**Product**
A self-centring three-jaw parallel gripper, driven by compressed air. It goes in our catalogue for small automation builders, labs and workshops that load round parts by robot or gantry. They bolt on their own fingers and expect it to fit plates they already have.

**Volume and making**
- 600 a year.
- We are a precision machine shop working in small batches.
- The volume carries no casting or forging dies; one small, simple tool at most.
- One fitter builds each gripper at a bench.

**Performance**
- 440 N closing force at each jaw at 6 bar, measured at the finger seat.
- Payload 6.5 kg, held by friction alone (coefficient 0.1, safety factor 2).
- Jaw travel 6 mm, within 0.5 mm.
- Jaw speed 120 mm/s.
- Work centred within 0.1 mm at the finger seats.

**Loads and duty**
- Filtered air, 10 bar at most.
- Any one finger may meet an obstruction at full pressure without damage.
- 500 N pressed on one jaw, towards the mounting face.
- Up to 3 million cycles a year, with one yearly service.
- Indoors, 5 to 60 °C.

**Size**
- Within a 130 mm circle with the jaws open.
- At most 65 mm high, without fingers.
- At most 1.5 kg.

**Must fit**
- Adapter plates: three M5 through bolts on a 90 mm circle, two 5 mm dowels on a 91 mm circle.
- Fingers: four M4 screws, 22 mm along the jaw by 14 mm across, and crossed 6 mm keys. The pattern's centre is 35 mm from the axis when closed.
- Air: two G1/8 ports to ISO 228.
- Two common magnetic cylinder switches, up to 30 mm long, to report open and closed.

# The design

**What 440 N at a jaw asks of the cylinder**

Three jaws at 440 N make 1,320 N. Sliding friction will eat about a quarter of the thrust, so the piston needs about 1,750 N at 6 bar. A 63 mm bore less a 16 mm stem has 2,916 mm² and gives just that. A 50 mm bore has 1,762 mm² and would leave about 270 N at a jaw.

The payload agrees: 3 × 440 × 0.1 / 2 = 66 N, and 6.5 kg weighs 64 N. At 10 bar the thrust is 2,916 N closing and 3,117 N opening. Those two figures size everything behind the jaws.

**One push, three equal travels**

One piston must move all three jaws alike, or the work isn't centred. I weigh two drives.

- Bell cranks: with equal 12 mm arms, each swings 29° for 6 mm of travel. Their tips slide on line contacts, and they need three pivots and three windows in the guide's floor.
- A wedge: one piece with three sloping T-hooks, each running in a slot in its jaw. It bears on flat faces and needs only a central hole in the floor.

I take the wedge. At 45° the jaw moves as far as the piston. A slope of 30° from the axis would multiply the force by 1.7 and allow a smaller bore, but the piston would travel 10.4 mm. That adds 4.4 mm in the cylinder and 4.4 mm above the wedge: 67.2 mm in all, over the limit of 65.

Pulling the wedge down closes the jaws and presses them on their floor. With friction of 0.08 on hook and floor, a jaw gets 583 × (0.92/1.08 − 0.08) = 450 N, so 440 N is within reach, but seal friction can use up the last 10 N. Drier grease can bring it down to about 400 N.

**When one finger hits first**

One hook then carries the whole thrust. At 45° the force normal to its face is 2,916 × 1.41 = 4,120 N. The hook is 12 mm wide and about 4 mm thick on a 5.5 mm web. With the jaws open it bears on some 62 mm², which gives 66 MPa. Each side of the hook bends at the web with about 2,060 × 1.9 / 30 mm³ = 130 MPa. That is easy for hardened steel, whose core yields at about 600 MPa, so wedge and jaws are 16MnCr5, case-hardened and ground.

The same load bends the stem. Opening is the worse direction: the force line crosses the axis 13.5 mm below the wedge's head, so the root sees 3,117 × 13.5 = 42 N·m. On the 15.5 mm grinding relief that is about 116 MPa before the notch is counted. I round the relief's corner to R0.8 and let it run out at 15°.

Side load goes into a PTFE-lined bush in the body and an acetal guide ring on the piston. With the jaws open these stand only 13 mm apart. The bush then takes about 3,700 N at 10 bar, or 31 MPa on its 16 × 7.4 mm of bore. A blocked jaw stops the stem, and at rest such linings carry about 250 MPa.

**Jaws that slide flat**

Each jaw is a steel T-bar in a T-slot of an aluminium guide plate, hard anodised. The foot runs under the lips, and the 20 mm waist runs between them, both with 0.08 mm of play before coating. The wide head clears the plate by 0.3 mm, so it never rubs. With the jaw open, about 29 mm of foot is still under the lips.

The 500 N load lands inside the plate's rim even then. It spreads over some 660 mm² of sole, about 0.8 MPa on average, and the slot floor rests on the body, apart from a narrow overhang at the body's flats.

Centring comes from grinding. The cross keyway is ground from the hook's pulling faces, both within ±0.005 mm, so play in the hook doesn't count while gripping.

**A cylinder closed from below**

The bore is cut into the body from the base, so the top wall is solid and needs no seal except round the stem. A separate cylinder head would add a joint and a static seal there. The wall's boss rises 5 mm into the guide plate and holds bush and rod seal, which costs no extra height. A ring pocket in the ceiling takes the piston's magnet at full stroke.

A recessed cap shuts the base with seven M4 screws. At 10 bar the air pushes on it with 3,340 N, about 480 N a screw on average.

The piston pulls the stem through one M6 bolt of class 10.9. At 9 N·m it clamps with about 9/(0.2 × 0.006) = 7,500 N, well over the 2,916 N of thrust. A bonded washer under its head stops air crossing the piston through the bolt hole.

**Air and switches**

Two flats, 88 mm apart, carry one G1/8 port each. Port A opens the jaws through an upright gallery and a drilling under the piston. Port B closes them through a drilling straight into the upper room. The narrowest ways are 2.5 mm. At 120 mm/s the air in them moves at 3,117 × 120 / 4.9 mm/s, about 76 m/s, well below choking at some 310 m/s. With the jaws closed, though, the piston's rim hides about half of the lower drilling, so opening starts more slowly.

M3 plugs shut the cross drillings and two direct feeds. With a feed open, both air lines can come to one face.

The magnet's centre moves from 21.5 to 27.5 mm above the base. Two T-slots in the far flat run the full 35 mm, and a notch carries them on right through the guide plate. A 30 mm switch hangs in them with its lead on top. With its sensing point 8.5 mm from its tip, the slot holds its lower 22 mm at the closed position and 16 mm at the open one, so its clamping screw must sit there.

The notch weakens the lip of the nearest jaw, so the slots stand off the flat's middle, which leaves 5.6 mm between notch and jaw slot. Four millimetres nearer, only 2.1 mm would be left. A 50 mm finger blocked at its tip while opening at 10 bar lifts the outer end of each lip with some 3,300 N. That bends the 16 mm high strip beside the notch about 11 mm from its root: 3,300 × 11 / 239 mm³ = 152 MPa, and 6061-T6 yields at about 275 MPa. The lip also twists the strip, which this sum leaves out. The test with a blocked finger must include this jaw. The gripper itself has no cables.

**Bar stock and one mould**

At 600 a year, body, plate, piston and cap are turned from 6061-T6 bar, and all but the piston are milled afterwards. Body bore and bush seat are turned in one chucking, so they share an axis. The plate's three slots are finished in one clamping.

The one tool goes to the acetal cover, a thin shell with three windows that would need much milling. A two-plate mould makes it without slides. Bush, seals, magnet, dowels, plugs and screws are bought.

**Building and opening it up**

1. Press in bush and dowels, fit the rod seal and screw on the guide plate.
2. Slide in the greased jaws, each 12 mm short of closed.
3. Push the wedge straight down. Funnels in the jaws catch the hooks, which draw the jaws in.
4. Turn it over. Fit the piston with its seal, ring and magnet, then bolt, O-rings and cap. The cap's uneven screw spacing lets it fit one way only.
5. Add side plugs and cover, test, and push in the shipping plugs.

One fitter can do this at a bench: the jaws need only stand within 2 mm of their place, which the cross keyway's outer flank shows at the plate's rim.

For service, the cap gives access to the piston seal and the cover to the hooks for fresh grease.

**Check against the brief**

- 440 N a jaw: missed with drier grease. I expect 400 to 470 N, depending on grease. The hooks must slope 39° from the axis instead of 45°, which lifts the low end to 400 / tan 39° = 494 N. The piston then travels 7.4 mm, the height grows to 61.2 mm, and stem, bush and the lip beside the notch must be worked out again for a blocked finger. So must the funnels: at 39° the hooks would land on the ends of the lips in jaws left 12 mm short.
- 6.5 kg: missed with drier grease, like the grip force. At 440 N the safety factor is 2.1; at 400 N it is 1.9, a small miss; at 494 N it is 2.3.
- Travel: met. The piston moves 6 mm, or 7.4 mm at 39°, and the jaw 6 mm either way; hook play takes about 0.1 mm at the jaw and the stops' tolerances up to about 0.3 mm, within the 0.5 mm allowed.
- 120 mm/s: to be tested with the customer's valve and hose, and with the check valve. At 39° the piston must run at 120 / tan 39° = 148 mm/s, which takes the air in the narrowest ways to 94 m/s.
- Centring: to be tested. The tolerances should hold it within 0.05 mm.
- 500 N on a jaw: met, about 0.8 MPa average on the sole; even several times that at an edge is far below the plate's yield of 275 MPa.
- One finger blocked at 10 bar: to be tested. The stem's root is one critical spot, since its R0.8 corner still multiplies the 116 MPa. The guide plate's lip beside the notch is the other, with 152 MPa now and about 152 / tan 39° = 188 MPa at 39°, both without the twist. The peak stress at each spot must be worked out before release, and the strip made wider if it would yield.
- 10 bar in the housing: to be tested; the cap's screws carry about 480 N each on average.
- 3 million cycles a year: to be tested. The guides have no wipers and no grease nipple, so dirty work shortens their life. If they don't last from one service to the next, the slots must get wipers.
- 5 to 60 °C: to be tested; nitrile seals and the lined bush suit the range.
- Size: met for the gripper without hose fittings and check valve, a 116 mm circle over the open jaws' corners (130 allowed) and 58.4 mm high, or 61.2 mm at 39° (65 allowed).
- Mass: met by estimate. I start from a budget of 1.1 kg; the pieces add up to about 1.25 kg, and the limit is 1.5 kg.
- Switches: they fit the slots, and a 30 mm one reaches both positions; holding it by its lower 16 mm and sensing the magnet from 9 to 11 mm away are to be tested.
- Adapter plates, fingers and ports: met, with M5 bolts on 90 mm, 5 mm dowels on 91 mm, M4 threads 22 by 14 mm apart and 6 mm keyways crossing at 35 mm, and two G1/8 threads. The wall between one mounting hole and port A is only 1.5 mm, so both are held in position to 0.15 mm. A switch lead that leaves straight down would need a cut-out in the adapter plate. Customers' plates may have none, so the notch runs right through the guide plate and the leads leave on top.

The wedge doesn't lock itself, so the grip lasts only as long as the air. A lost hose would drop the work, so the manual demands a check valve screwed straight into port B that only opening pressure or a hand vent releases. We list a bought one with the gripper; its holding time on the gripper is to be tested. The model that follows still lacks the new slope, which must be in before it is released.

design.py (build123d, millimetres) builds the pieces and their assembly, and ends with product, the parts list, where each made piece names the folder of its shop programs. Its other words: bodies: what moves as one, the first standing still; joins: how the copies of a body hold; joints: a tree, each at 0 in the pose drawn; loose: taken away before the rest moves; flexible: thin and springy; stops: copies that meet at the end of a range; loops: pins that close a linkage; order: each copy with the way it comes from, and how far; show: about six seconds of the product at work; stands: false if it is held, hung or bolted down; mounted: what a wall, door or bench holds; along: threaded on before the wire is fixed; yearly: how many are made in a year; spec: the ratings, loads, sizes and flows of such a product; aside: pushed off its place meanwhile; drives: what moves each axis; tools: tool points with their payload; tolerances: datums, sizes and fits that matter, by piece.

FILE: design.py
"""Three-jaw self-centring pneumatic gripper: one double-acting piston draws a three-armed wedge, which slides three jaws in T-slots."""
from math import cos, radians, sin, tan

from build123d import *


# The whole gripper; angles count from jaw 1, heights from the base
DIAMETER = 100
JAW_ANGLES = (0, 120, 240)
GAP_ANGLES = tuple(a + 60 for a in JAW_ANGLES)
STROKE = 6  # of the piston and of each jaw
PLAY, GUIDE_PLAY = 0.06, 0.08  # of hooks and cap, and of a jaw in its slot, before anodising
EDGE = 0.3
LEAD = 0.5  # lead-in chamfers

# Threads: major diameter, pitch, tap drill
M2_5, M3, M4, M5, M6 = (2.5, 0.45, 2.05), (3, 0.5, 2.5), (4, 0.7, 3.3), (5, 0.8, 4.2), (6, 1, 5)
G1_8 = (9.728, 0.907, 8.8)  # ISO 228 pipe thread
DRILL_POINT = 140

# Body; its own x axis is square to the two flats
BODY_H = 35
BODY_TURN = -30
FLAT_X = 44
BORE = 63
CEILING_Z = 26.5  # the piston's upper stop
BORE_LEAD = (1.1, 2.2)  # across and along, wider than the piston seal's free lips
POCKET_D, POCKET_DEPTH, POCKET_CORNER = 62.4, 3, 1  # a ring in the ceiling, which the magnet enters
GUIDE_BOSS_D, GUIDE_BOSS_TOP, GUIDE_BOSS_ROOT = 28, 40, 0.8  # holds bush and rod seal
STEM_D, STEM_PLAY, THROAT_D = 16, 0.03, 16.4  # the stem touches only bush and seal
BUSH_D, BUSH_L, BUSH_TOP, BUSH_PRESS = 18, 8, 34.9, 0.04  # ISO 3547 wrapped bush in an H7 seat; the longest stays behind the piston's stop
ROD_SEAL_D, ROD_SEAL_W, ROD_GROOVE_W, ROD_GROOVE_Z = 22, 3, 3.15, 35.8
CAP_SEAT_D, CAP_SEAT_Z = 82.4, 4.2
CAP_RING_SEAT_D, CAP_RING_SEAT_H, CAP_RING_LEAD = BORE + 2 * BORE_LEAD[0], 2.2, (0.4, 0.7)  # squeezes the O-ring on the cap's spigot
MOUNT_R, MOUNT_D = 45, 5.5  # for M5 through bolts, ISO 273 medium
BODY_MOUNT_D = 5.3  # ISO 273 fine, which leaves a wall of 1.5 to port A
BASE_PIN_R, BASE_PIN_ANGLES, BASE_PIN_D, BASE_PIN_DEPTH = 45.5, (120, 300), 5, 7  # H7, for ISO 8734 dowels
SCREW_R, SCREW_ANGLES = 44, (30, 90, 210, 270)
SCREW_L, SCREW_THREAD, SCREW_DRILLED = 20, 11, 13.5
DOWEL_R, DOWEL_ANGLES, DOWEL_D, DOWEL_L, DOWEL_DEPTH = 37, (180, 330), 4, 12, 6.5
DOWEL_PRESS = 0.02  # the body's holes are reamed so much under size
REAM_STOCK, PIN_ROOM = 0.2, 1.5  # a reamed hole is drilled so much smaller and deeper

# Air ways: port A opens the jaws, port B closes them
PORT_Y, PORT_A_Z = 13.5, 19
PORT_B_Z, PORT_THREAD, PORT_DRILLED = 26.5, 7, 9
PLUG_Y, PLUG_ZS = 14, (9, 29)
PLUG_SEAT_D, PLUG_SEAT_DEPTH = 6, 4
PLUG_L, PLUG_THREAD, PLUG_WASHER_T = 4, 5.5, 0.5
GALLERY_X, GALLERY_D, GALLERY_TOP = 34.8, 3, 30.5
INTO_BORE, INTO_GALLERY, INTO_POCKET = 18, 11, 19  # depths of the drillings from the flats
FEED_SEAT_D, FEED_SEAT_H = 6.1, 1.2

# Two T-slots for cylinder switches run the body's whole height: open at the base, past a flat on the cap, and on into a notch through the plate
SWITCH_YS = (-3, -11.5)  # off the middle, which leaves 5.6 between the notch and the nearest jaw's slot
NOTCH_W, NOTCH_X, NOTCH_CORNER = 15.5, 37.5, 3.5
SWITCH_MOUTH, SWITCH_W, SWITCH_DEPTH, SWITCH_LIP = 5.2, 6.5, 4.5, 1.5

# Guide plate
PLATE_H, RIM_CHAMFER = 16, 1
FLOOR_H, FOOT_H = 5.5, 4.5
WAIST_W, SLOT_W = 20, 28
CENTRE_D = GUIDE_BOSS_D + 1
SCREW_HOLE_D, SCREW_SEAT_D, SCREW_SEAT_DEPTH = 5.5, 9.5, 5.2
DOWEL_SLIP = 0.03
PLATE_TOP = BODY_H + PLATE_H
SOLE_Z = BODY_H + FLOOR_H

# Jaw; its own origin is on its sole, under its nose
JAW_W, JAW_H, HEAD_H = 27.5, 16, 5.2
JAW_END_R = 50.5
JAW_L, NOSE_CUT = 44, (2.5, 4.3)  # the nose's corners are cut, along and across, to clear the neighbours
TOE_CUT, TOE_CORNER, TOE_BITE = 1.6, 1.5, 0.2  # blunts the tip of each foot into a 45 degree lead-in
KEY_W, KEY_DEPTH, KEY_R, KEY_END_R = 6, 2.5, 35, 22  # for the finger's 6 mm keys, DIN 6885
CROSS_KEY_W, LONG_KEY_W = KEY_W + 0.02, KEY_W + 0.06  # the first is ground and sets the finger's radius, the second stays as hardened
FINGER_ALONG, FINGER_ACROSS = 22, 14
FINGER_THREAD, FINGER_DRILLED = 8, 10
NOSE_R = JAW_END_R - JAW_L
JAW_WAIST_W, JAW_FOOT_H = WAIST_W - GUIDE_PLAY, FOOT_H - GUIDE_PLAY

# The hook between wedge and jaw
SLOPE = 45  # from the axis
HOOK_R = 21  # where the pulling face meets the sole of a closed jaw
HOOK_W, HOOK_T, WEB_W, LIP_T = 12, 4, 5.5, 4
HOOK_ROOM = 0.5  # at each face that doesn't bear
HOOK_SLOT_W, NECK_W = HOOK_W + 2 * HOOK_ROOM, WEB_W + 2 * HOOK_ROOM
FUNNEL = 1.2  # chamfer round the slot's upper mouth, which leads the hook in
MOUTH_X = HOOK_R - NOSE_R + HOOK_T / cos(radians(SLOPE)) - (JAW_H - FUNNEL) * tan(radians(SLOPE))  # where the pushing face ends

# Piston, drawn at the bottom of its stroke; its own origin is on its lower stop face
PISTON_Z = 7
PISTON_H = CEILING_Z - STROKE - PISTON_Z  # from stop face to stop face
PISTON_D, HUB_D, HUB_H, LAND = 62.4, 26, 2, 1.2  # only guide ring and seal touch the bore
RING_ROOT_D, RING_T, RING_W, RING_GROOVE_W, RING_GAP = 59.9, 1.5, 3, 3.15, 2  # the guide ring
SEAL_ROOT_D, SEAL_W, SEAL_GROOVE_W = 51, 4, 4.15
RING_Z = HUB_H + LAND
SEAL_Z = RING_Z + RING_GROOVE_W + LAND
MAGNET_D, MAGNET_BORE, MAGNET_H, MAGNET_Z, GLUE_GAP = 61, 54, 3, 13, 0.2
CROWN_BORE, CROWN_Z = 50, 15.5  # the rim that centres the magnet
SEAL_SQUEEZE, ROD_SEAL_SQUEEZE = 0.8, 0.5  # how far the free lips stand out
SOCKET_D, SOCKET_DEPTH = 14, 3
BOLT_L, BOLT_HOLE_D, BOLT_SEAL_T = 25, 6.6, 1
BOLT_SEAT_D, BOLT_SEAT_DEPTH, BOLT_SEAT_CORNER = 13, 4.7, 0.8  # leaves a web of 5.8 under the socket

# Wedge; its own origin is under its head
WEDGE_Z, WEDGE_H, WEDGE_D, ROOT_R = 41, 9, 45, 12
STEM_L = WEDGE_Z - (PISTON_Z + PISTON_H - SOCKET_DEPTH)
PILOT_L, TAPER_L = 2.5, 2  # the pilot is thinner than the rod seal's free lip, and the taper opens that lip
RELIEF_D, RELIEF_W = 15.5, 1.85  # run-out for the grinding wheel
RELIEF_ROOT, RELIEF_RAMP = 0.8, 15  # its corner under the head is round, and it rises to the stem at this angle, as DIN 509 form E
BOLT_FREE, BOLT_THREAD, BOLT_DRILLED = 8, 20.5, 23.5  # the thread starts deep in the stem, so that the bolt stretches over 2.5 d

# Base cap; its own origin is on its outer face
CAP_D = CAP_SEAT_D - PLAY  # the flange centres the cap in the body
FLANGE_T, SPIGOT_D = 4, 62.9
BEAD_D, CAP_GROOVE_W = 64, 2.15  # a bead on the spigot keeps the O-ring on it
CAP_Z = CAP_SEAT_Z - FLANGE_T
CAP_H = PISTON_Z - CAP_Z
CAP_FLAT_X = FLAT_X - SWITCH_DEPTH - EDGE  # clears the switch slots
CAP_SCREW_R, CAP_SCREW_ANGLES = 36, (0, 55, 105, 155, 205, 255, 305)  # uneven, so that it fits one way only
CAP_SCREW_L, CAP_SCREW_THREAD, CAP_SCREW_DRILLED = 12, 9.5, 11.6
CAP_HOLE_D, CAP_SINK_D, CAP_SCREW_SUNK = 4.5, 9.16, 0.1  # for ISO 10642 heads

# Cover
COVER_D, COVER_H, COVER_FLAT_R, COVER_EDGE_R = 51.2, 7.4, 20.7, 0.7
COVER_SCREW_R, COVER_SEAT_D, COVER_SEAT_DEPTH = 22, 5, 2.9
BADGE = (3.5, 15, 0.15)  # a blank, sunk field
COVER_WALL, COVER_HOLE_D, COVER_ROOM, COVER_ROOT_R = 1.5, 2.9, 0.4, 0.4
BOSS_D, BOSS_FOOT_D, BOSS_FOOT_H, BOSS_TIE_W = 7, 5, 2.8, 4.6
DRAFT, SHUT_DRAFT = 1, 3
COVER_SCREW_L, COVER_THREAD, COVER_DRILLED = 10, 7, 8.5

# Shipping plug
PORT_PLUG_D, PORT_PLUG_T, PORT_PLUG_BORE = 11.2, 1.3, 7.2
PORT_PLUG_L = 6

UP = (Align.CENTER, Align.CENTER, Align.MIN)
DOWN = (Align.CENTER, Align.CENTER, Align.MAX)
FRONT_FLAT = Plane((FLAT_X, 0, 0), x_dir=(0, 1, 0), z_dir=(1, 0, 0))
REAR_FLAT = Plane((-FLAT_X, 0, 0), x_dir=(0, -1, 0), z_dir=(-1, 0, 0))


def polar(radius, angles, turn=0):
    """Points on a circle, for a piece that stands turned by turn."""
    return [(radius * cos(radians(a - turn)), radius * sin(radians(a - turn))) for a in angles]


def facing(z, way):
    """A level face that looks up (1) or down (-1), with the piece's own x."""
    return Plane((0, 0, z), x_dir=(1, 0, 0), z_dir=(0, 0, way))


def slope_plane(x, z):
    """The hook's pulling face through (x, 0, z): its x runs down the slope, its z out and up."""
    s, c = sin(radians(SLOPE)), cos(radians(SLOPE))
    return Plane((x, 0, z), x_dir=(s, 0, -c), z_dir=(c, 0, s))


GALLERIES = [(GALLERY_X, -PLUG_Y), (GALLERY_X, PLUG_Y)]
PLUG_PLACES = [(y, z) for y in (-PLUG_Y, PLUG_Y) for z in PLUG_ZS]
# Depth of each drilling behind a side plug: two reach the cylinder, two are direct feeds that end in their gallery
PLUG_DRILLED = dict(zip(PLUG_PLACES, (INTO_BORE, INTO_GALLERY, INTO_GALLERY, INTO_POCKET)))
FINGER_HOLES = [(KEY_R - NOSE_R + i * FINGER_ALONG / 2, j * FINGER_ACROSS / 2) for i in (-1, 1) for j in (-1, 1)]
JAW_HOOK = slope_plane(HOOK_R - NOSE_R, 0)
WEDGE_HOOK = slope_plane(HOOK_R, SOLE_Z - WEDGE_Z)
# The cut across a foot's tip: its middle along the sloping nose, and its inner end
TOE_X = TOE_CUT - TOE_CORNER - JAW_FOOT_H / cos(radians(SLOPE)) - LIP_T * tan(radians(SLOPE))
TOE_Y, TOE_DEPTH = JAW_WAIST_W / 2 - TOE_BITE + TOE_CORNER, TOE_CUT + EDGE
NOTCH_Y = sum(SWITCH_YS) / 2


def drilled(d, depth, sized=None, chamfer=0):
    """The room of a blind hole down from z = 0; sized is (diameter, depth) of its thread or reamed part."""
    top, end = sized or (d, depth)
    outline = [(0, 0), (top / 2 + chamfer, 0), (top / 2, -chamfer), (top / 2, -end), (d / 2, -end), (d / 2, -depth),
               (0, -depth - d / 2 / tan(radians(DRILL_POINT / 2)))]
    return turned(list(dict.fromkeys(outline)))


def tapped(thread, thread_depth, depth, chamfer=EDGE):
    return drilled(thread[2], depth, (thread[0], thread_depth), chamfer)


def reamed(d, depth, over=0):
    return drilled(d - REAM_STOCK, depth + PIN_ROOM, (d + over, depth), EDGE)


def turned(outline):
    """A solid of revolution about z from its (radius, z) corners."""
    with BuildPart(mode=Mode.PRIVATE) as solid:
        with BuildSketch(Plane.XZ):
            Polygon(*outline, align=None)
        revolve(axis=Axis.Z)
    return solid.part


def cut_at(plane, points, room):
    """Sinks a hole's room into the piece at each point of a face."""
    with Locations(*[plane.location * Pos(*p) for p in points]):
        add(room, mode=Mode.SUBTRACT)


def mirrored(points):
    """Plan points as they lie on a face that looks down."""
    return [(x, -y) for x, y in points]


def make_body():
    r, bore, boss, bush, throat = DIAMETER / 2, BORE / 2, GUIDE_BOSS_D / 2, BUSH_D / 2, THROAT_D / 2
    ring, ring_z, groove_top = CAP_RING_SEAT_D / 2, CAP_SEAT_Z + CAP_RING_SEAT_H, ROD_GROOVE_Z + ROD_GROOVE_W
    top, base, seat = facing(BODY_H, 1), facing(0, -1), facing(CAP_SEAT_Z, -1)
    with BuildPart() as body:
        # Outside, boss, rod seal groove, seat of the bush, cylinder, O-ring seat and cap seat
        with BuildSketch(Plane.XZ) as section:
            Polygon((CAP_SEAT_D / 2 + LEAD, 0), (r - LEAD, 0), (r, LEAD), (r, BODY_H - EDGE), (r - EDGE, BODY_H),
                    (boss, BODY_H), (boss, GUIDE_BOSS_TOP - LEAD), (boss - LEAD, GUIDE_BOSS_TOP),
                    (throat + LEAD, GUIDE_BOSS_TOP), (throat, GUIDE_BOSS_TOP - LEAD), (throat, groove_top),
                    (ROD_SEAL_D / 2, groove_top), (ROD_SEAL_D / 2, ROD_GROOVE_Z), (throat, ROD_GROOVE_Z),
                    (throat, BUSH_TOP), (bush, BUSH_TOP), (bush, CEILING_Z + LEAD), (bush + EDGE, CEILING_Z),
                    (bore, CEILING_Z), (bore, ring_z + BORE_LEAD[1]), (ring, ring_z), (ring, CAP_SEAT_Z + CAP_RING_LEAD[1]),
                    (ring + CAP_RING_LEAD[0], CAP_SEAT_Z), (CAP_SEAT_D / 2, CAP_SEAT_Z), (CAP_SEAT_D / 2, LEAD), align=None)
            fillet(section.vertices().sort_by_distance((boss, BODY_H, 0))[0], GUIDE_BOSS_ROOT)
        revolve(axis=Axis.Z)
        # Pocket for the magnet
        with BuildSketch(Plane.XZ) as pocket:
            with Locations((boss, CEILING_Z)):
                Rectangle(POCKET_D / 2 - boss, POCKET_DEPTH, align=(Align.MIN, Align.MIN))
            fillet(pocket.vertices().group_by(Axis.Y)[-1], POCKET_CORNER)
        revolve(axis=Axis.Z, mode=Mode.SUBTRACT)
        Box(2 * FLAT_X, 2 * DIAMETER, GUIDE_BOSS_TOP, align=UP, mode=Mode.INTERSECT)
        # Mounting bolts and dowels
        with Locations(*polar(MOUNT_R, GAP_ANGLES, BODY_TURN)):
            Cylinder(BODY_MOUNT_D / 2, BODY_H, align=UP, mode=Mode.SUBTRACT)
        cut_at(base, mirrored(polar(BASE_PIN_R, BASE_PIN_ANGLES)), reamed(BASE_PIN_D, BASE_PIN_DEPTH))
        # Screws and dowels of the guide plate, screws of the cap
        cut_at(top, polar(SCREW_R, SCREW_ANGLES, BODY_TURN), tapped(M5, SCREW_THREAD, SCREW_DRILLED))
        cut_at(top, polar(DOWEL_R, DOWEL_ANGLES, BODY_TURN), reamed(DOWEL_D, DOWEL_DEPTH, -DOWEL_PRESS))
        cut_at(seat, mirrored(polar(CAP_SCREW_R, CAP_SCREW_ANGLES)), tapped(M4, CAP_SCREW_THREAD, CAP_SCREW_DRILLED))
        # Upright galleries, which the cap's flange shuts on an O-ring each
        cut_at(seat, GALLERIES, drilled(GALLERY_D, GALLERY_TOP - CAP_SEAT_Z, (FEED_SEAT_D, FEED_SEAT_H)))
        # Cross drillings and direct feeds, each with the seat of its plug
        for place, depth in PLUG_DRILLED.items():
            cut_at(FRONT_FLAT, [place], tapped(M3, PLUG_SEAT_DEPTH + PLUG_THREAD, depth, 0))
            with Locations(FRONT_FLAT.location * Pos(*place)):
                Cylinder(PLUG_SEAT_D / 2, PLUG_SEAT_DEPTH, align=DOWN, mode=Mode.SUBTRACT)
        # G1/8 ports
        cut_at(FRONT_FLAT, [(-PORT_Y, PORT_A_Z)], tapped(G1_8, PORT_THREAD, PORT_DRILLED))
        cut_at(REAR_FLAT, [(-PORT_Y, PORT_B_Z)], tapped(G1_8, PORT_THREAD, PORT_DRILLED))
        cut_at(REAR_FLAT, [(-PORT_Y, PORT_B_Z)], drilled(M3[2], INTO_BORE))
        # Switch slots
        for width, below in ((SWITCH_MOUTH, 0), (SWITCH_W, SWITCH_LIP)):
            with BuildSketch(REAR_FLAT.offset(-below)):
                with Locations(*[(-y, BODY_H / 2) for y in SWITCH_YS]):
                    Rectangle(width, BODY_H)
            extrude(amount=below - SWITCH_DEPTH, mode=Mode.SUBTRACT)
        # Clears the thin edge between the outer slot's foot and the cap's seat
        with Locations((SWITCH_DEPTH - FLAT_X, SWITCH_YS[1], 0)):
            Box(2 * SWITCH_LIP, SWITCH_W, CAP_SEAT_Z, align=UP, mode=Mode.SUBTRACT)
    return body.part


def make_guide_plate():
    r, hole, lip, lip_z = DIAMETER / 2, CENTRE_D / 2, WAIST_W / 2, FLOOR_H + FOOT_H
    top, underside = facing(PLATE_H, 1), facing(0, -1)
    with BuildPart() as plate:
        with BuildSketch(Plane.XZ):
            Polygon((hole + LEAD, 0), (r - EDGE, 0), (r, EDGE), (r, PLATE_H - RIM_CHAMFER), (r - RIM_CHAMFER, PLATE_H), (hole, PLATE_H),
                    (hole, LEAD), align=None)
        revolve(axis=Axis.Z)
        # Three T-slots; the lips' lower edges are chamfered to clear the ground corners of the jaws
        for angle in JAW_ANGLES:
            with BuildSketch(Plane.YZ.rotated((0, 0, angle))):
                Polygon((0, FLOOR_H), (SLOT_W / 2, FLOOR_H), (SLOT_W / 2, lip_z), (lip + EDGE, lip_z), (lip, lip_z + EDGE),
                        (lip, PLATE_H), (0, PLATE_H), align=None)
                mirror(about=Plane.YZ)
            extrude(amount=r, mode=Mode.SUBTRACT)
        # Notch over the switch slots
        with BuildSketch(Plane.XY.rotated((0, 0, BODY_TURN))):
            with Locations((-NOTCH_X, NOTCH_Y)):
                RectangleRounded(r / 2, NOTCH_W, NOTCH_CORNER, align=(Align.MAX, Align.CENTER))
        extrude(amount=PLATE_H, mode=Mode.SUBTRACT)
        with Locations(top):
            with Locations(*polar(MOUNT_R, GAP_ANGLES)):
                Hole(MOUNT_D / 2)
            with Locations(*polar(SCREW_R, SCREW_ANGLES)):
                CounterBoreHole(SCREW_HOLE_D / 2, SCREW_SEAT_D / 2, SCREW_SEAT_DEPTH)
        cut_at(top, polar(COVER_SCREW_R, GAP_ANGLES), tapped(M2_5, COVER_THREAD, COVER_DRILLED))
        cut_at(underside, mirrored(polar(DOWEL_R, DOWEL_ANGLES)), reamed(DOWEL_D, DOWEL_DEPTH, DOWEL_SLIP))
    return plate.part


def make_jaw():
    side = JAW_W / 2
    with BuildPart() as jaw:
        with BuildSketch():
            Polygon((0, 0), (JAW_L, 0), (JAW_L, side - LEAD), (JAW_L - LEAD, side), (NOSE_CUT[0], side), (0, side - NOSE_CUT[1]), align=None)
            mirror(about=Plane.XZ)
        extrude(amount=JAW_H)
        # Side grooves for the plate's lips; the nose's cut corners lead the waist in
        with BuildSketch(Plane.XY.offset(JAW_FOOT_H)):
            with Locations((0, JAW_WAIST_W / 2)):
                Rectangle(JAW_L, side, align=(Align.MIN, Align.MIN))
            mirror(about=Plane.XZ)
        extrude(amount=JAW_H - HEAD_H - JAW_FOOT_H, mode=Mode.SUBTRACT)
        # Crossed keyways and threads for the finger
        with BuildSketch(Plane.XY.offset(JAW_H)):
            with Locations((KEY_R - NOSE_R, 0)):
                Rectangle(CROSS_KEY_W, JAW_W)
            with Locations((JAW_L, 0)):
                SlotCenterToCenter(2 * (JAW_END_R - KEY_END_R), LONG_KEY_W)
        extrude(amount=-KEY_DEPTH, mode=Mode.SUBTRACT)
        cut_at(facing(JAW_H, 1), FINGER_HOLES, tapped(M4, FINGER_THREAD, FINGER_DRILLED))
        # Sloping nose, and the blunted tips of the feet
        split(bisect_by=JAW_HOOK.offset(-LIP_T), keep=Keep.TOP)
        with BuildSketch(JAW_HOOK.offset(-LIP_T)):
            with Locations((TOE_X, -side), (TOE_X, side)):
                SlotCenterToCenter(2 * (side - TOE_Y), 2 * TOE_CORNER, rotation=90)
        extrude(amount=TOE_DEPTH, mode=Mode.SUBTRACT)
        # T-slot for the hook, open at both ends, and the funnel at its upper mouth
        with Locations(JAW_HOOK):
            Box(2 * JAW_L, NECK_W, LIP_T, align=DOWN, mode=Mode.SUBTRACT)
            Box(2 * JAW_L, HOOK_SLOT_W, HOOK_T, align=UP, mode=Mode.SUBTRACT)
        for grow in (-EDGE / 2, FUNNEL):
            with BuildSketch(Plane.XY.offset(JAW_H - FUNNEL + grow)):
                RectangleRounded(2 * (MOUTH_X + grow), HOOK_SLOT_W + 2 * grow, EDGE + grow)
        loft(mode=Mode.SUBTRACT)
    return jaw.part


def make_wedge():
    stem, pilot, end = (STEM_D - STEM_PLAY) / 2, (SOCKET_D - STEM_PLAY) / 2, -STEM_L
    ramp = (stem - RELIEF_D / 2) / tan(radians(RELIEF_RAMP))
    with BuildPart() as wedge:
        # Three arms; their rim trims each hook to a narrow tip, which finds its slot
        with BuildSketch() as star:
            with PolarLocations(WEDGE_D / 2, len(JAW_ANGLES)):
                Rectangle(WEDGE_D, HOOK_W)
            fillet(star.vertices().sort_by_distance((0, 0, 0))[:3], ROOT_R)
            Circle(WEDGE_D / 2, mode=Mode.INTERSECT)
        extrude(amount=WEDGE_H)
        # On each arm: the pushing face, and a groove on each side that leaves the pulling faces
        for angle in JAW_ANGLES:
            hook = Rot(0, 0, angle) * WEDGE_HOOK.location
            with Locations(hook * Pos(0, 0, HOOK_T - PLAY / 2)):
                Box(WEDGE_D, 2 * HOOK_W, WEDGE_H, align=UP, mode=Mode.SUBTRACT)
            with Locations(*[hook * Pos(0, side * (WEB_W + HOOK_W) / 2, PLAY / 2) for side in (-1, 1)]):
                Box(WEDGE_D, HOOK_W, LIP_T + HOOK_ROOM, align=DOWN, mode=Mode.SUBTRACT)
        # Stem, with its pilot, taper and rounded relief, and the bolt's hole
        with BuildSketch(Plane.XZ):
            Polygon((0, end), (pilot - LEAD, end), (pilot, end + LEAD), (pilot, end + PILOT_L), (stem, end + PILOT_L + TAPER_L),
                    (stem, -RELIEF_W), (RELIEF_D / 2, ramp - RELIEF_W), (RELIEF_D / 2, 0), (0, 0), align=None)
        revolve(axis=Axis.Z)
        fillet(wedge.edges().filter_by(GeomType.CIRCLE).filter_by_position(Axis.Z, 0, 0).sort_by(SortBy.RADIUS)[0], RELIEF_ROOT)
        cut_at(facing(end, -1), [(0, 0)], tapped(M6, BOLT_THREAD, BOLT_DRILLED, 0))
        cut_at(facing(end, -1), [(0, 0)], drilled(BOLT_HOLE_D, BOLT_FREE, chamfer=EDGE))
    return wedge.part


def make_piston():
    r, hub, socket, seat = PISTON_D / 2, HUB_D / 2, SOCKET_D / 2, BOLT_SEAT_D / 2
    step, floor = (MAGNET_BORE - GLUE_GAP) / 2, PISTON_H - SOCKET_DEPTH
    with BuildPart() as piston:
        # Lower stop, grooves for guide ring and seal, magnet seat, upper stop, socket for the stem and seat of the bolt
        with BuildSketch(Plane.XZ) as section:
            Polygon((seat, 0), (hub, 0), (hub, HUB_H), (r - LEAD, HUB_H), (r, HUB_H + LEAD),
                    (r, RING_Z), (RING_ROOT_D / 2, RING_Z), (RING_ROOT_D / 2, RING_Z + RING_GROOVE_W), (r, RING_Z + RING_GROOVE_W),
                    (r, SEAL_Z), (SEAL_ROOT_D / 2, SEAL_Z), (SEAL_ROOT_D / 2, SEAL_Z + SEAL_GROOVE_W), (r, SEAL_Z + SEAL_GROOVE_W),
                    (r, MAGNET_Z - EDGE), (r - EDGE, MAGNET_Z), (step, MAGNET_Z), (step, CROWN_Z - LEAD), (step - LEAD, CROWN_Z),
                    (CROWN_BORE / 2, CROWN_Z), (CROWN_BORE / 2, PISTON_H), (socket + LEAD, PISTON_H), (socket, PISTON_H - LEAD),
                    (socket, floor), (BOLT_HOLE_D / 2, floor), (BOLT_HOLE_D / 2, BOLT_SEAT_DEPTH), (seat, BOLT_SEAT_DEPTH), align=None)
            fillet(section.vertices().sort_by_distance((seat, BOLT_SEAT_DEPTH, 0))[0], BOLT_SEAT_CORNER)
        revolve(axis=Axis.Z)
    return piston.part


def make_base_cap():
    r, spigot, bead, bead_z = CAP_D / 2, SPIGOT_D / 2, BEAD_D / 2, FLANGE_T + CAP_GROOVE_W
    with BuildPart() as cap:
        with BuildSketch(Plane.XZ):
            Polygon((0, 0), (r - EDGE, 0), (r, EDGE), (r, FLANGE_T - EDGE), (r - EDGE, FLANGE_T), (spigot, FLANGE_T),
                    (spigot, bead_z), (bead, bead_z), (bead, CAP_H - EDGE), (bead - EDGE, CAP_H), (0, CAP_H), align=None)
        revolve(axis=Axis.Z)
        split(bisect_by=Plane.YZ.offset(-CAP_FLAT_X), keep=Keep.TOP)
        with Locations(facing(0, -1)):
            with Locations(*mirrored(polar(CAP_SCREW_R, CAP_SCREW_ANGLES))):
                CounterSinkHole(CAP_HOLE_D / 2, CAP_SINK_D / 2, counter_sink_angle=90)
    return cap.part


def cover_outside():
    """The cover before it is hollowed: a disc with three flats."""
    with BuildPart(mode=Mode.PRIVATE) as outside:
        Cone(COVER_D / 2, COVER_D / 2 - COVER_H * tan(radians(DRAFT)), COVER_H, align=UP)
        for angle in JAW_ANGLES:
            split(bisect_by=Plane(Rot(0, 0, angle) * Pos(COVER_FLAT_R, 0, COVER_H - COVER_WALL) * Rot(0, 90 - SHUT_DRAFT, 0)), keep=Keep.BOTTOM)
        fillet(outside.edges().group_by(Axis.Z)[-1], COVER_EDGE_R)
    return outside.part


def cover_boss():
    """A screw boss: slim at its foot, wider round the head's seat, rounded into the roof and tied to the skirt."""
    height, foot, neck = COVER_H - COVER_WALL, BOSS_FOOT_D / 2, BOSS_D / 2
    lean, flare, tie = height * tan(radians(DRAFT)), neck + COVER_WALL, BOSS_TIE_W / 2
    with BuildPart(mode=Mode.PRIVATE) as boss:
        with BuildSketch(Plane.XZ) as section:
            Polygon((0, 0), (foot, 0), (foot + lean, BOSS_FOOT_H), (neck, BOSS_FOOT_H + neck - foot), (neck + lean, height),
                    (flare, height), (flare, COVER_H), (0, COVER_H), align=None)
            fillet(section.vertices().sort_by_distance((neck, height, 0))[0], COVER_ROOT_R)
        revolve(axis=Axis.Z)
        with BuildSketch(Plane.YZ):
            Polygon((-tie, 0), (tie, 0), (tie + lean, height), (-tie - lean, height), align=None)
        extrude(amount=foot)
    return boss.part


def cover_hollow():
    """The room under the cover's roof: inside the skirt and over the jaws, less the screw bosses."""
    height = COVER_H - COVER_WALL
    lean, inside, half = height * tan(radians(DRAFT)), COVER_D / 2 - COVER_WALL, JAW_W / 2 + COVER_ROOM
    with BuildPart(mode=Mode.PRIVATE) as hollow:
        Cone(inside, inside - lean, height, align=UP)
        fillet(hollow.edges().group_by(Axis.Z)[-1], COVER_ROOT_R)
        for angle in JAW_ANGLES:
            with BuildSketch(Plane.YZ.rotated((0, 0, angle))) as window:
                Polygon((-half - lean, 0), (half + lean, 0), (half, height), (-half, height), align=None)
                fillet(window.vertices().group_by(Axis.Y)[-1], COVER_ROOT_R)
            extrude(amount=COVER_D / 2)
        with PolarLocations(COVER_SCREW_R, len(GAP_ANGLES), GAP_ANGLES[0]):
            add(cover_boss(), mode=Mode.SUBTRACT)
    return hollow.part


def cover_recesses():
    """Screw seats and the badge field, sunk from above."""
    seat_z, lean = COVER_H - COVER_SEAT_DEPTH, tan(radians(DRAFT))
    with BuildPart(mode=Mode.PRIVATE) as recesses:
        with Locations(*polar(COVER_SCREW_R, GAP_ANGLES)):
            add(turned([(0, 0), (COVER_HOLE_D / 2, 0), (COVER_HOLE_D / 2 + seat_z * lean, seat_z),
                        (COVER_SEAT_D / 2 - COVER_SEAT_DEPTH * lean, seat_z), (COVER_SEAT_D / 2, COVER_H), (0, COVER_H)]))
        with Locations(Pos(0, 0, COVER_H) * Rot(0, 0, JAW_ANGLES[2])):
            Box(*BADGE, align=DOWN)
    return recesses.part


def make_cover():
    with BuildPart() as cover:
        add(cover_outside())
        add(cover_hollow(), mode=Mode.SUBTRACT)
        add(cover_recesses(), mode=Mode.SUBTRACT)
    return cover.part


# Bought parts

def hex_socket(across_flats, top, depth):
    with BuildSketch(Plane.XY.offset(top)) as socket:
        RegularPolygon(across_flats / 2, 6, major_radius=False)
    extrude(socket.sketch, amount=-depth, mode=Mode.SUBTRACT)


def make_cap_screw(d, length, head_d, key, mouth=0):
    """ISO 4762; mouth is the diameter of the countersink at its socket."""
    tip, edge = 0.12 * d, 0.08 * d
    with BuildPart() as screw:
        add(turned([(0, -length), (d / 2 - tip, -length), (d / 2, tip - length), (d / 2, 0), (head_d / 2, 0),
                    (head_d / 2, d - edge), (head_d / 2 - edge, d), (0, d)]))
        hex_socket(key, d, 0.55 * d)
        if mouth:
            add(turned([(0, d - mouth / 2), (mouth / 2, d), (0, d)]), mode=Mode.SUBTRACT)
    return screw.part


def make_countersunk_screw(d, length, key):
    """ISO 10642."""
    tip, head = 0.1 * d, 1.12 * d
    with BuildPart() as screw:
        add(turned([(0, -length), (d / 2 - tip, -length), (d / 2, tip - length), (d / 2, d / 2 - head), (head, 0), (0, 0)]))
        hex_socket(key, 0, 0.44 * d)
    return screw.part


def make_button_screw(d, length, head_d, key):
    """ISO 7380."""
    tip, head, height = 0.1 * d, head_d / 2, 0.55 * d
    with BuildPart() as screw:
        with BuildSketch(Plane.XZ):
            with BuildLine():
                Polyline((0.4 * d, height), (0, height), (0, -length), (d / 2 - tip, -length), (d / 2, tip - length), (d / 2, 0), (head, 0), (head, tip))
                RadiusArc((head, tip), (0.4 * d, height), -d)
            make_face()
        revolve(axis=Axis.Z)
        hex_socket(key, height, 0.35 * d)
    return screw.part


def make_dowel():
    with BuildPart() as dowel:
        Cylinder(DOWEL_D / 2, DOWEL_L, align=UP)
        chamfer(dowel.edges().filter_by(GeomType.CIRCLE), 0.1 * DOWEL_D)
    return dowel.part


def make_ring(outside, bore, height):
    with BuildPart() as ring:
        Cylinder(outside / 2, height, align=UP)
        Hole(bore / 2)
    return ring.part


def make_rod_bush():
    with BuildPart() as bush:
        add(make_ring(BUSH_D + BUSH_PRESS, STEM_D, BUSH_L))
        chamfer(bush.edges().filter_by(GeomType.CIRCLE), EDGE)
    return bush.part


def make_guide_ring():
    with BuildPart() as ring:
        add(make_ring(RING_ROOT_D + 2 * RING_T, RING_ROOT_D, RING_W))
        Box(BORE, RING_GAP, RING_W, align=(Align.MIN, Align.CENTER, Align.MIN), mode=Mode.SUBTRACT)
    return ring.part


def make_o_ring(bore, cord):
    with BuildPart() as ring:
        Torus((bore + cord) / 2, cord / 2)
    return ring.part


def make_seal(outside, bore, width):
    with BuildPart() as seal:
        with BuildSketch(Plane.XZ):
            with Locations(((outside + bore) / 4, 0)):
                SlotOverall((outside - bore) / 2, 0.8 * width)
        revolve(axis=Axis.Z)
    return seal.part


def make_port_plug():
    flange, shank, bore = PORT_PLUG_D / 2, G1_8[0] / 2, PORT_PLUG_BORE / 2
    with BuildPart() as plug:
        with BuildSketch(Plane.XZ):
            Polygon((0, -PORT_PLUG_L), (shank - LEAD, -PORT_PLUG_L), (shank, 2 * LEAD - PORT_PLUG_L), (shank, 0), (flange, 0),
                    (flange, PORT_PLUG_T), (bore, PORT_PLUG_T), (bore - EDGE, 1 - PORT_PLUG_L), (0, 1 - PORT_PLUG_L), align=None)
        revolve(axis=Axis.Z)
        fillet(plug.edges().filter_by(GeomType.CIRCLE).group_by(Axis.Z)[-1], EDGE)
    return plug.part

ON_BODY = Rot(0, 0, BODY_TURN)
FRONT, REAR = ON_BODY * FRONT_FLAT.location, ON_BODY * REAR_FLAT.location
PORT_A, PORT_B = FRONT * Pos(-PORT_Y, PORT_A_Z), REAR * Pos(-PORT_Y, PORT_B_Z)
FLIP = Rot(180, 0, 0)

if __name__ == "__main__":
    jaw, dowel, port_plug = make_jaw(), make_dowel(), make_port_plug()
    housing_screw = make_cap_screw(M5[0], SCREW_L, 8.5, 4, 5)
    cover_screw = make_cap_screw(M2_5[0], COVER_SCREW_L, 4.5, 2)
    side_plug, plug_washer = make_cap_screw(M3[0], PLUG_L, 5.5, 2.5), make_ring(5.5, 3.1, PLUG_WASHER_T)
    cap_screw = make_countersunk_screw(M4[0], CAP_SCREW_L, 2.5)
    feed_ring = make_o_ring(3, 1.5)
    assembly = Compound(children=[
        ON_BODY * make_body(),  # Body-1
        Pos(0, 0, BODY_H) * make_guide_plate(),  # Guide plate-1
        *[Rot(0, 0, a) * Pos(NOSE_R, 0, SOLE_Z) * jaw for a in JAW_ANGLES],  # Jaw
        Pos(0, 0, WEDGE_Z) * make_wedge(),  # Wedge-1
        Pos(0, 0, PISTON_Z) * make_piston(),  # Piston-1
        ON_BODY * Pos(0, 0, CAP_Z) * make_base_cap(),  # Base cap-1
        Pos(0, 0, PLATE_TOP) * make_cover(),  # Cover-1
        Pos(0, 0, PISTON_Z + BOLT_SEAT_DEPTH - BOLT_SEAL_T) * FLIP * make_button_screw(M6[0], BOLT_L, 10.5, 4),  # Piston bolt-1
        Pos(0, 0, PISTON_Z + BOLT_SEAT_DEPTH - BOLT_SEAL_T) * make_ring(11, 6.7, BOLT_SEAL_T),  # Bolt seal-1
        Pos(0, 0, PISTON_Z + MAGNET_Z) * make_ring(MAGNET_D, MAGNET_BORE, MAGNET_H),  # Magnet-1
        Pos(0, 0, PISTON_Z + SEAL_Z + SEAL_GROOVE_W / 2) * make_seal(BORE + 2 * SEAL_SQUEEZE, SEAL_ROOT_D, SEAL_W),  # Piston seal-1
        Pos(0, 0, PISTON_Z + RING_Z + (RING_GROOVE_W - RING_W) / 2) * make_guide_ring(),  # Guide ring-1
        Pos(0, 0, BUSH_TOP - BUSH_L) * make_rod_bush(),  # Rod bush-1
        Pos(0, 0, ROD_GROOVE_Z + ROD_GROOVE_W / 2) * make_seal(ROD_SEAL_D, STEM_D - 2 * ROD_SEAL_SQUEEZE, ROD_SEAL_W),  # Rod seal-1
        Pos(0, 0, CAP_SEAT_Z + CAP_GROOVE_W / 2) * make_o_ring(62.5, 1.5),  # Cap O-ring-1
        *[ON_BODY * Pos(x, y, CAP_SEAT_Z + FEED_SEAT_H / 2) * feed_ring for x, y in GALLERIES],  # Feed O-ring
        *[Pos(x, y, BODY_H - DOWEL_DEPTH) * dowel for x, y in polar(DOWEL_R, DOWEL_ANGLES)],  # Dowel
        *[Pos(x, y, PLATE_TOP - SCREW_SEAT_DEPTH) * housing_screw for x, y in polar(SCREW_R, SCREW_ANGLES)],  # Housing screw
        *[Pos(x, y, PLATE_TOP + COVER_H - COVER_SEAT_DEPTH) * cover_screw for x, y in polar(COVER_SCREW_R, GAP_ANGLES)],  # Cover screw
        *[ON_BODY * Pos(x, y, CAP_Z + CAP_SCREW_SUNK) * FLIP * cap_screw for x, y in polar(CAP_SCREW_R, CAP_SCREW_ANGLES)],  # Cap screw
        *[FRONT * Pos(y, z, -PLUG_SEAT_DEPTH) * plug_washer for y, z in PLUG_PLACES],  # Sealing washer
        *[FRONT * Pos(y, z, PLUG_WASHER_T - PLUG_SEAT_DEPTH) * side_plug for y, z in PLUG_PLACES],  # Side plug
        *[port * port_plug for port in (PORT_A, PORT_B)],  # Port plug
    ])


def copies(name, count):
    return [f"{name}-{n + 1}" for n in range(count)]


def outward(angle, length=1):
    return [length * cos(radians(angle)), length * sin(radians(angle)), 0]


def at(place, depth=0):
    return list((place * Pos(0, 0, -depth)).position)


ALUMINIUM, STEEL = "aluminium 6061-T6", "case-hardening steel 16MnCr5"
BLACK = "#2e2f33 anodised aluminium"
JAWS = list(zip((1, 2, 3), JAW_ANGLES))
ABOVE, BELOW, SIDE_A, SIDE_B = [0, 0, 1], [0, 0, -1], outward(BODY_TURN), outward(BODY_TURN + 180)
LOCKED = [("Piston bolt", 1, "Wedge-1"), ("Housing screw", 4, "Body-1"), ("Cap screw", 7, "Body-1"), ("Side plug", 4, "Body-1"),
          ("Cover screw", 3, "Guide plate-1")]
STACK_BAND, SEAT_BAND, SLOT_BAND, GROUND_BAND = 0.05, 0.03, 0.015, 0.005  # plus or minus
# (y, z) on the underside that two neighbouring lips share and on a slot's two lip faces, and on what runs there
LIP_FACES = [((WAIST_W + SLOT_W) / 4, FLOOR_H + FOOT_H), (WAIST_W / 2, PLATE_H - 2), (-WAIST_W / 2, PLATE_H - 2)]
JAW_GUIDES = [((WAIST_W + SLOT_W) / 4, JAW_FOOT_H), (JAW_WAIST_W / 2, JAW_H / 2)]
# Points on the two pulling faces and the pushing face of a jaw's slot, and of the wedge's three hooks
SLOT_FACES = [at(JAW_HOOK.location * Pos(-2 * HOOK_T, side * (NECK_W + HOOK_W) / 4, z)) for side, z in ((-1, 0), (1, 0), (0, HOOK_T))]
HOOK_FACES = [at(Rot(0, 0, a) * WEDGE_HOOK.location * Pos(-1.5 * HOOK_T, side * (NECK_W + HOOK_W) / 4, z))
              for a in JAW_ANGLES for side, z in ((-1, PLAY / 2), (1, PLAY / 2), (0, HOOK_T - PLAY / 2))]
KEY_Z = JAW_H - KEY_DEPTH / 2
THRUST, PEAK_THRUST = 1750, 2915  # N, closing at 6 and at 10 bar on the piston less its stem

product = {
    "name": "Three-jaw pneumatic parallel gripper",
    "yearly": 600,
    "pieces": {
        "Body": {"folder": "body", "material": ALUMINIUM, "finish": BLACK},
        "Guide plate": {"folder": "guide_plate", "material": ALUMINIUM, "finish": BLACK},
        "Jaw": {"folder": "jaw", "material": STEEL, "finish": "steel"},
        "Wedge": {"folder": "wedge", "material": STEEL, "finish": "steel",
                  "threads": [{"male": False, "d": M6[0], "pitch": M6[1], "from": [0, 0, BOLT_FREE - STEM_L], "to": [0, 0, BOLT_THREAD - STEM_L]}]},
        "Piston": {"folder": "piston", "material": ALUMINIUM, "finish": "aluminium"},
        "Base cap": {"folder": "base_cap", "material": ALUMINIUM, "finish": BLACK},
        "Cover": {"folder": "cover", "material": "acetal (POM)", "finish": "#d8302c plastic"},
        "Piston bolt": {"bought": f"ISO7380 M6x{BOLT_L}"},  # 10.9, tightened to 9 N m
        "Housing screw": {"bought": f"ISO4762 M5x{SCREW_L}", "finish": "stainless steel"},
        "Cover screw": {"bought": f"ISO4762 M2.5x{COVER_SCREW_L}", "finish": "stainless steel"},
        "Side plug": {"bought": f"ISO4762 M3x{PLUG_L}", "finish": "stainless steel"},
        "Cap screw": {"bought": f"ISO10642 M4x{CAP_SCREW_L}", "finish": "zinc steel"},  # 10.9, zinc flake, tightened to 2.5 N m
        "Dowel": {"bought": f"ISO2338 {DOWEL_D}x{DOWEL_L}"},
        "Sealing washer": {"bought": "nylon sealing washer 3.1 x 5.5 x 0.5", "material": "PA6", "finish": "black plastic"},
        "Bolt seal": {"bought": "bonded sealing washer 6.7 x 11 x 1, steel with an NBR lip", "material": "steel", "finish": "zinc steel"},
        "Rod bush": {"bought": "wrapped plain bush 16 x 18 x 8, steel-backed bronze with a PTFE lining", "material": "bronze", "finish": "bronze"},
        "Guide ring": {"bought": "slit piston guide ring 63 x 60 x 3", "material": "acetal (POM)", "finish": "white plastic", "flexible": True},
        "Magnet": {"bought": "bonded NdFeB ring magnet 61 x 54 x 3", "material": "NdFeB", "finish": "dark grey plastic", "grams": 11},
        # These two seals are named by the bore, root and width of their housings
        "Piston seal": {"bought": "double-acting pneumatic piston seal 63 x 51 x 4 NBR", "material": "rubber NBR", "finish": "black rubber"},
        "Rod seal": {"bought": "pneumatic rod seal 22 x 16 x 3 NBR", "material": "rubber NBR", "finish": "black rubber"},
        "Cap O-ring": {"bought": "ORING 62.5x1.5", "material": "rubber NBR"},
        "Feed O-ring": {"bought": "ORING 3x1.5", "material": "rubber NBR"},
        "Port plug": {"bought": "flanged push-in shipping plug for G1/8", "material": "LDPE", "finish": "#e8402e plastic"},
    },
    "bodies": {
        "frame": ["Body-1"],
        "piston": ["Piston-1", "Wedge-1", "Piston bolt-1", "Bolt seal-1", "Magnet-1", "Piston seal-1", "Guide ring-1"],
        **{f"jaw {n}": [f"Jaw-{n}"] for n, _ in JAWS},
        "plug A": ["Port plug-1"],
        "plug B": ["Port plug-2"],
    },
    "joins": [
        ["Magnet-1", "Piston-1", "glue"],
        *[[pin, "Body-1", "press"] for pin in (*copies("Dowel", 2), "Rod bush-1")],
        *[[screw, nut, "glue"] for name, count, nut in LOCKED for screw in copies(name, count)],
    ],
    "joints": [
        {"name": "piston", "type": "slide", "on": "frame", "moves": "piston", "at": [0, 0, BUSH_TOP - BUSH_L / 2], "axis": ABOVE, "range": [0, STROKE]},
        *[{"name": f"jaw {n}", "type": "slide", "on": "frame", "moves": f"jaw {n}", "at": [*outward(a, KEY_R)[:2], SOLE_Z + FOOT_H],
           "axis": outward(a), "range": [0, STROKE]} for n, a in JAWS],
        # The shipping plugs only stick in the ports, and are pulled before the air is connected
        *[{"name": name, "type": "slide", "on": "frame", "moves": name, "at": at(port), "axis": side, "range": [0, 2 * PORT_PLUG_L], "loose": True}
          for name, port, side in (("plug A", PORT_A, SIDE_A), ("plug B", PORT_B, SIDE_B))],
    ],
    "stops": [
        {"joint": "piston", "at": 0, "between": ["Piston-1", "Base cap-1"]},
        {"joint": "piston", "at": STROKE, "between": ["Piston-1", "Body-1"]},
    ],
    "loops": [{"between": [f"jaw {n}", "piston"], "type": "slot", "at": [*outward(a, HOOK_R - HOOK_T / 2)[:2], SOLE_Z + FOOT_H],
               "axis": outward(a + 90), "along": [*outward(a, sin(radians(SLOPE)))[:2], -cos(radians(SLOPE))]} for n, a in JAWS],
    # Supply: filtered air, 6 bar rated and 10 bar at most, from a 5/2 valve outside. Port A opens, port B closes.
    # There are no electrics; switches for the piston's magnet are accessories.
    "drives": [{"joint": "piston", "by": ["Body-1", "Piston-1"], "rated": THRUST, "peak": PEAK_THRUST, "speed": 120, "brake": False}],
    "tools": [{"on": "Jaw-1", "at": [KEY_R, 0, SOLE_Z + JAW_H], "payload_kg": 6.5}],
    # The seals are greased; they and the guide ring are folded into their grooves or stretched over the rims, not pushed straight on
    "order": [
        {"put": ["Body-1"]},
        {"put": ["Rod bush-1"], "from": BELOW, "travel": 38},
        {"put": ["Rod seal-1"], "from": ABOVE, "travel": 10},
        {"put": copies("Dowel", 2), "from": ABOVE, "travel": 15},
        {"put": ["Guide plate-1"], "from": ABOVE, "travel": 15},
        {"put": copies("Housing screw", 4), "from": ABOVE, "travel": 30},
        # Each greased jaw is left 12 short of closed, within 2: the outer flank of its cross keyway is then at the plate's rim
        *[{"put": [f"Jaw-{n}"], "from": outward(a), "travel": 47} for n, a in JAWS],
        # One straight push: the stem enters its boss, the hooks' tips drop through the funnels on to the lips, and the hooks draw the jaws in.
        {"put": ["Wedge-1"], "from": ABOVE, "travel": 45, "aside": {f"Jaw-{n}": outward(a, WEDGE_D / 2 - NOSE_R + LEAD) for n, a in JAWS}},
        {"group": "piston", "steps": [
            {"put": ["Piston-1"]},
            {"put": ["Piston seal-1"], "from": ABOVE, "travel": 12},
            {"put": ["Guide ring-1"], "from": BELOW, "travel": 10},
            {"put": ["Magnet-1"], "from": ABOVE, "travel": 10}]},
        {"put": ["@piston"], "from": BELOW, "travel": 28},
        {"group": "bolt", "steps": [{"put": ["Piston bolt-1"]}, {"put": ["Bolt seal-1"], "from": ABOVE, "travel": 28}]},
        {"put": ["@bolt"], "from": BELOW, "travel": 40},
        {"put": copies("Feed O-ring", 2), "from": BELOW, "travel": 10},
        {"group": "cap", "steps": [{"put": ["Base cap-1"]}, {"put": ["Cap O-ring-1"], "from": ABOVE, "travel": 6}]},
        {"put": ["@cap"], "from": BELOW, "travel": 12},
        {"put": copies("Cap screw", 7), "from": BELOW, "travel": 16},
        {"put": copies("Sealing washer", 4), "from": SIDE_A, "travel": 12},
        {"put": copies("Side plug", 4), "from": SIDE_A, "travel": 15},
        {"put": ["Cover-1"], "from": ABOVE, "travel": 12},
        {"put": copies("Cover screw", 3), "from": ABOVE, "travel": 16},
        {"put": ["Port plug-1"], "from": SIDE_A, "travel": 12},
        {"put": ["Port plug-2"], "from": SIDE_B, "travel": 12},
    ],
    "show": [
        {"move": {"piston": STROKE}, "seconds": 1.5},
        {"move": {"piston": 0}, "seconds": 1.5},
        {"move": {"piston": STROKE}, "seconds": 1.5},
        {"move": {"piston": 0}, "seconds": 1.5},
    ],
    # Fits, seal seats, guide faces and hooks; sizes hold before coating, the cylinder's roughness after coating and polishing.
    # The hooks have 0.04 to 0.08 of play; the three cross keyways stand at one radius within 0.035 each way, which centres the work within 0.05
    "tolerances": {
        "Body": {"general": "ISO 2768-mK", "datums": [[0, MOUNT_R - MOUNT_D, BODY_H], [0, BUSH_D / 2, BUSH_TOP - BUSH_L / 2]], "features": [
            {"at": [0, BORE / 2, PORT_A_Z], "size": "H8", "position": 0.03, "ra": 0.4},
            {"at": [0, BUSH_D / 2, BUSH_TOP - BUSH_L / 2], "size": "H7", "ra": 0.8},
            {"at": [0, ROD_SEAL_D / 2, ROD_GROOVE_Z + 1], "size": "H9"}, {"at": [0, CAP_SEAT_D / 2, CAP_SEAT_Z / 2], "size": "H8"},
            {"at": [0, CAP_RING_SEAT_D / 2, CAP_SEAT_Z + CAP_RING_SEAT_H - LEAD], "size": "H8", "ra": 0.8},
            {"at": [0, CAP_SCREW_R, CAP_SEAT_Z], "place": SEAT_BAND, "ra": 0.8},
            {"at": [0, (BUSH_D + GUIDE_BOSS_D) / 4, CEILING_Z], "place": STACK_BAND},
            {"at": [0, (THROAT_D + BUSH_D) / 4, BUSH_TOP], "place": STACK_BAND},
            *[{"at": [x + FEED_SEAT_D / 2 - LEAD, y, CAP_SEAT_Z + FEED_SEAT_H], "place": SEAT_BAND, "ra": 0.8} for x, y in GALLERIES],
            *[{"at": [x, y, BODY_H / 2], "d": BODY_MOUNT_D, "position": 0.15} for x, y in polar(MOUNT_R, GAP_ANGLES, BODY_TURN)],
            {"at": [FLAT_X - PORT_THREAD / 2, -PORT_Y, PORT_A_Z], "position": 0.15}]},
        "Guide plate": {"general": "ISO 2768-mK", "datums": [[0, MOUNT_R - MOUNT_D, 0]], "features": [
            {"at": [KEY_R, 0, FLOOR_H], "place": SLOT_BAND, "ra": 0.8}, {"at": [-KEY_R, 0, PLATE_H], "place": STACK_BAND},
            *[{"at": at(Rot(0, 0, a) * Pos(KEY_R, y, z)), "place": SLOT_BAND, "ra": 0.8} for a in JAW_ANGLES for y, z in LIP_FACES]]},
        "Jaw": {"general": "ISO 2768-mK", "datums": [[JAW_L - KEY_W, 0, 0]], "features": [
            *[{"at": [JAW_L / 2, side * y, z], "place": GROUND_BAND, "ra": 0.4} for side in (-1, 1) for y, z in JAW_GUIDES],
            *[{"at": [JAW_L / 2, side * JAW_GUIDES[0][0], JAW_H - HEAD_H], "place": STACK_BAND} for side in (-1, 1)],
            {"at": [KEY_R - NOSE_R + KEY_W, FINGER_ACROSS - KEY_W / 2, JAW_H], "place": SLOT_BAND},
            *[{"at": point, "place": GROUND_BAND, "ra": 0.4} for point in SLOT_FACES],
            *[{"at": [KEY_R - NOSE_R + side * CROSS_KEY_W / 2, FINGER_ACROSS / 2, KEY_Z], "place": GROUND_BAND, "ra": 0.8} for side in (-1, 1)],
            *[{"at": [JAW_L - KEY_W, side * LONG_KEY_W / 2, KEY_Z], "place": SEAT_BAND} for side in (-1, 1)]]},
        "Wedge": {"general": "ISO 2768-fH", "datums": [[0, (BOLT_HOLE_D + SOCKET_D) / 4, -STEM_L], [0, (STEM_D - STEM_PLAY) / 2, -STEM_L / 2]], "features": [
            {"at": [0, (STEM_D - STEM_PLAY) / 2, -STEM_L / 2], "size": "h6", "ra": 0.2},
            {"at": [0, (SOCKET_D - STEM_PLAY) / 2, PILOT_L - 1 - STEM_L], "size": "h6"},
            *[{"at": point, "place": GROUND_BAND, "ra": 0.4} for point in HOOK_FACES]]},
        "Piston": {"general": "ISO 2768-fH", "features": [
            {"at": [0, RING_ROOT_D / 2, RING_Z + 1], "size": "h8"}, {"at": [0, SEAL_ROOT_D / 2, SEAL_Z + 1], "size": "h9"},
            {"at": [0, SOCKET_D / 2, PISTON_H - SOCKET_DEPTH / 2], "size": "H7"}]},
        "Base cap": {"general": "ISO 2768-mK", "features": [
            {"at": [0, SPIGOT_D / 2, FLANGE_T + 1], "size": "h8", "ra": 0.8}, {"at": [0, CAP_D / 2, FLANGE_T / 2], "size": "h7"},
            {"at": [0, 0, CAP_H], "place": STACK_BAND}]},
    },
    "stands": False,
    "mounted": ["Body-1"],  # by the user's three M5 bolts through plate and body, and two dowels
    "spec": {
        "size": [None, None, PLATE_TOP + COVER_H],
        "grams": 1100,
        "mates": [["Body-1", "G1/8"], ["Body-1", "PCD 90"], ["Jaw-1", "M4"]],
        "celsius": [5, 60],
        "work": [{"drive": "piston", "by": "fluid", "out": "jaw 1", "travel": STROKE, "newtons": 440, "rated": THRUST}],  # 400 to 470 N, as greased
        "loads": [{"in": "Body-1", "bar": 10}, {"on": "Jaw-1", "newtons": 500, "way": BELOW, "at": [KEY_R, FINGER_ACROSS / 2, SOLE_Z + JAW_H]}],
        # Each flow starts behind its shipping plug and ends in its chamber; the air leaves by the way it came
        "flows": [
            {"of": "air", "bar": 10, "in": at(PORT_A, PORT_THREAD), "out": [HUB_D, 0, PISTON_Z + HUB_H / 2], "bore": 2.5},
            {"of": "air", "bar": 10, "in": at(PORT_B, PORT_THREAD), "out": [HUB_D, 0, CEILING_Z], "bore": 2.5},
        ],
    },
}
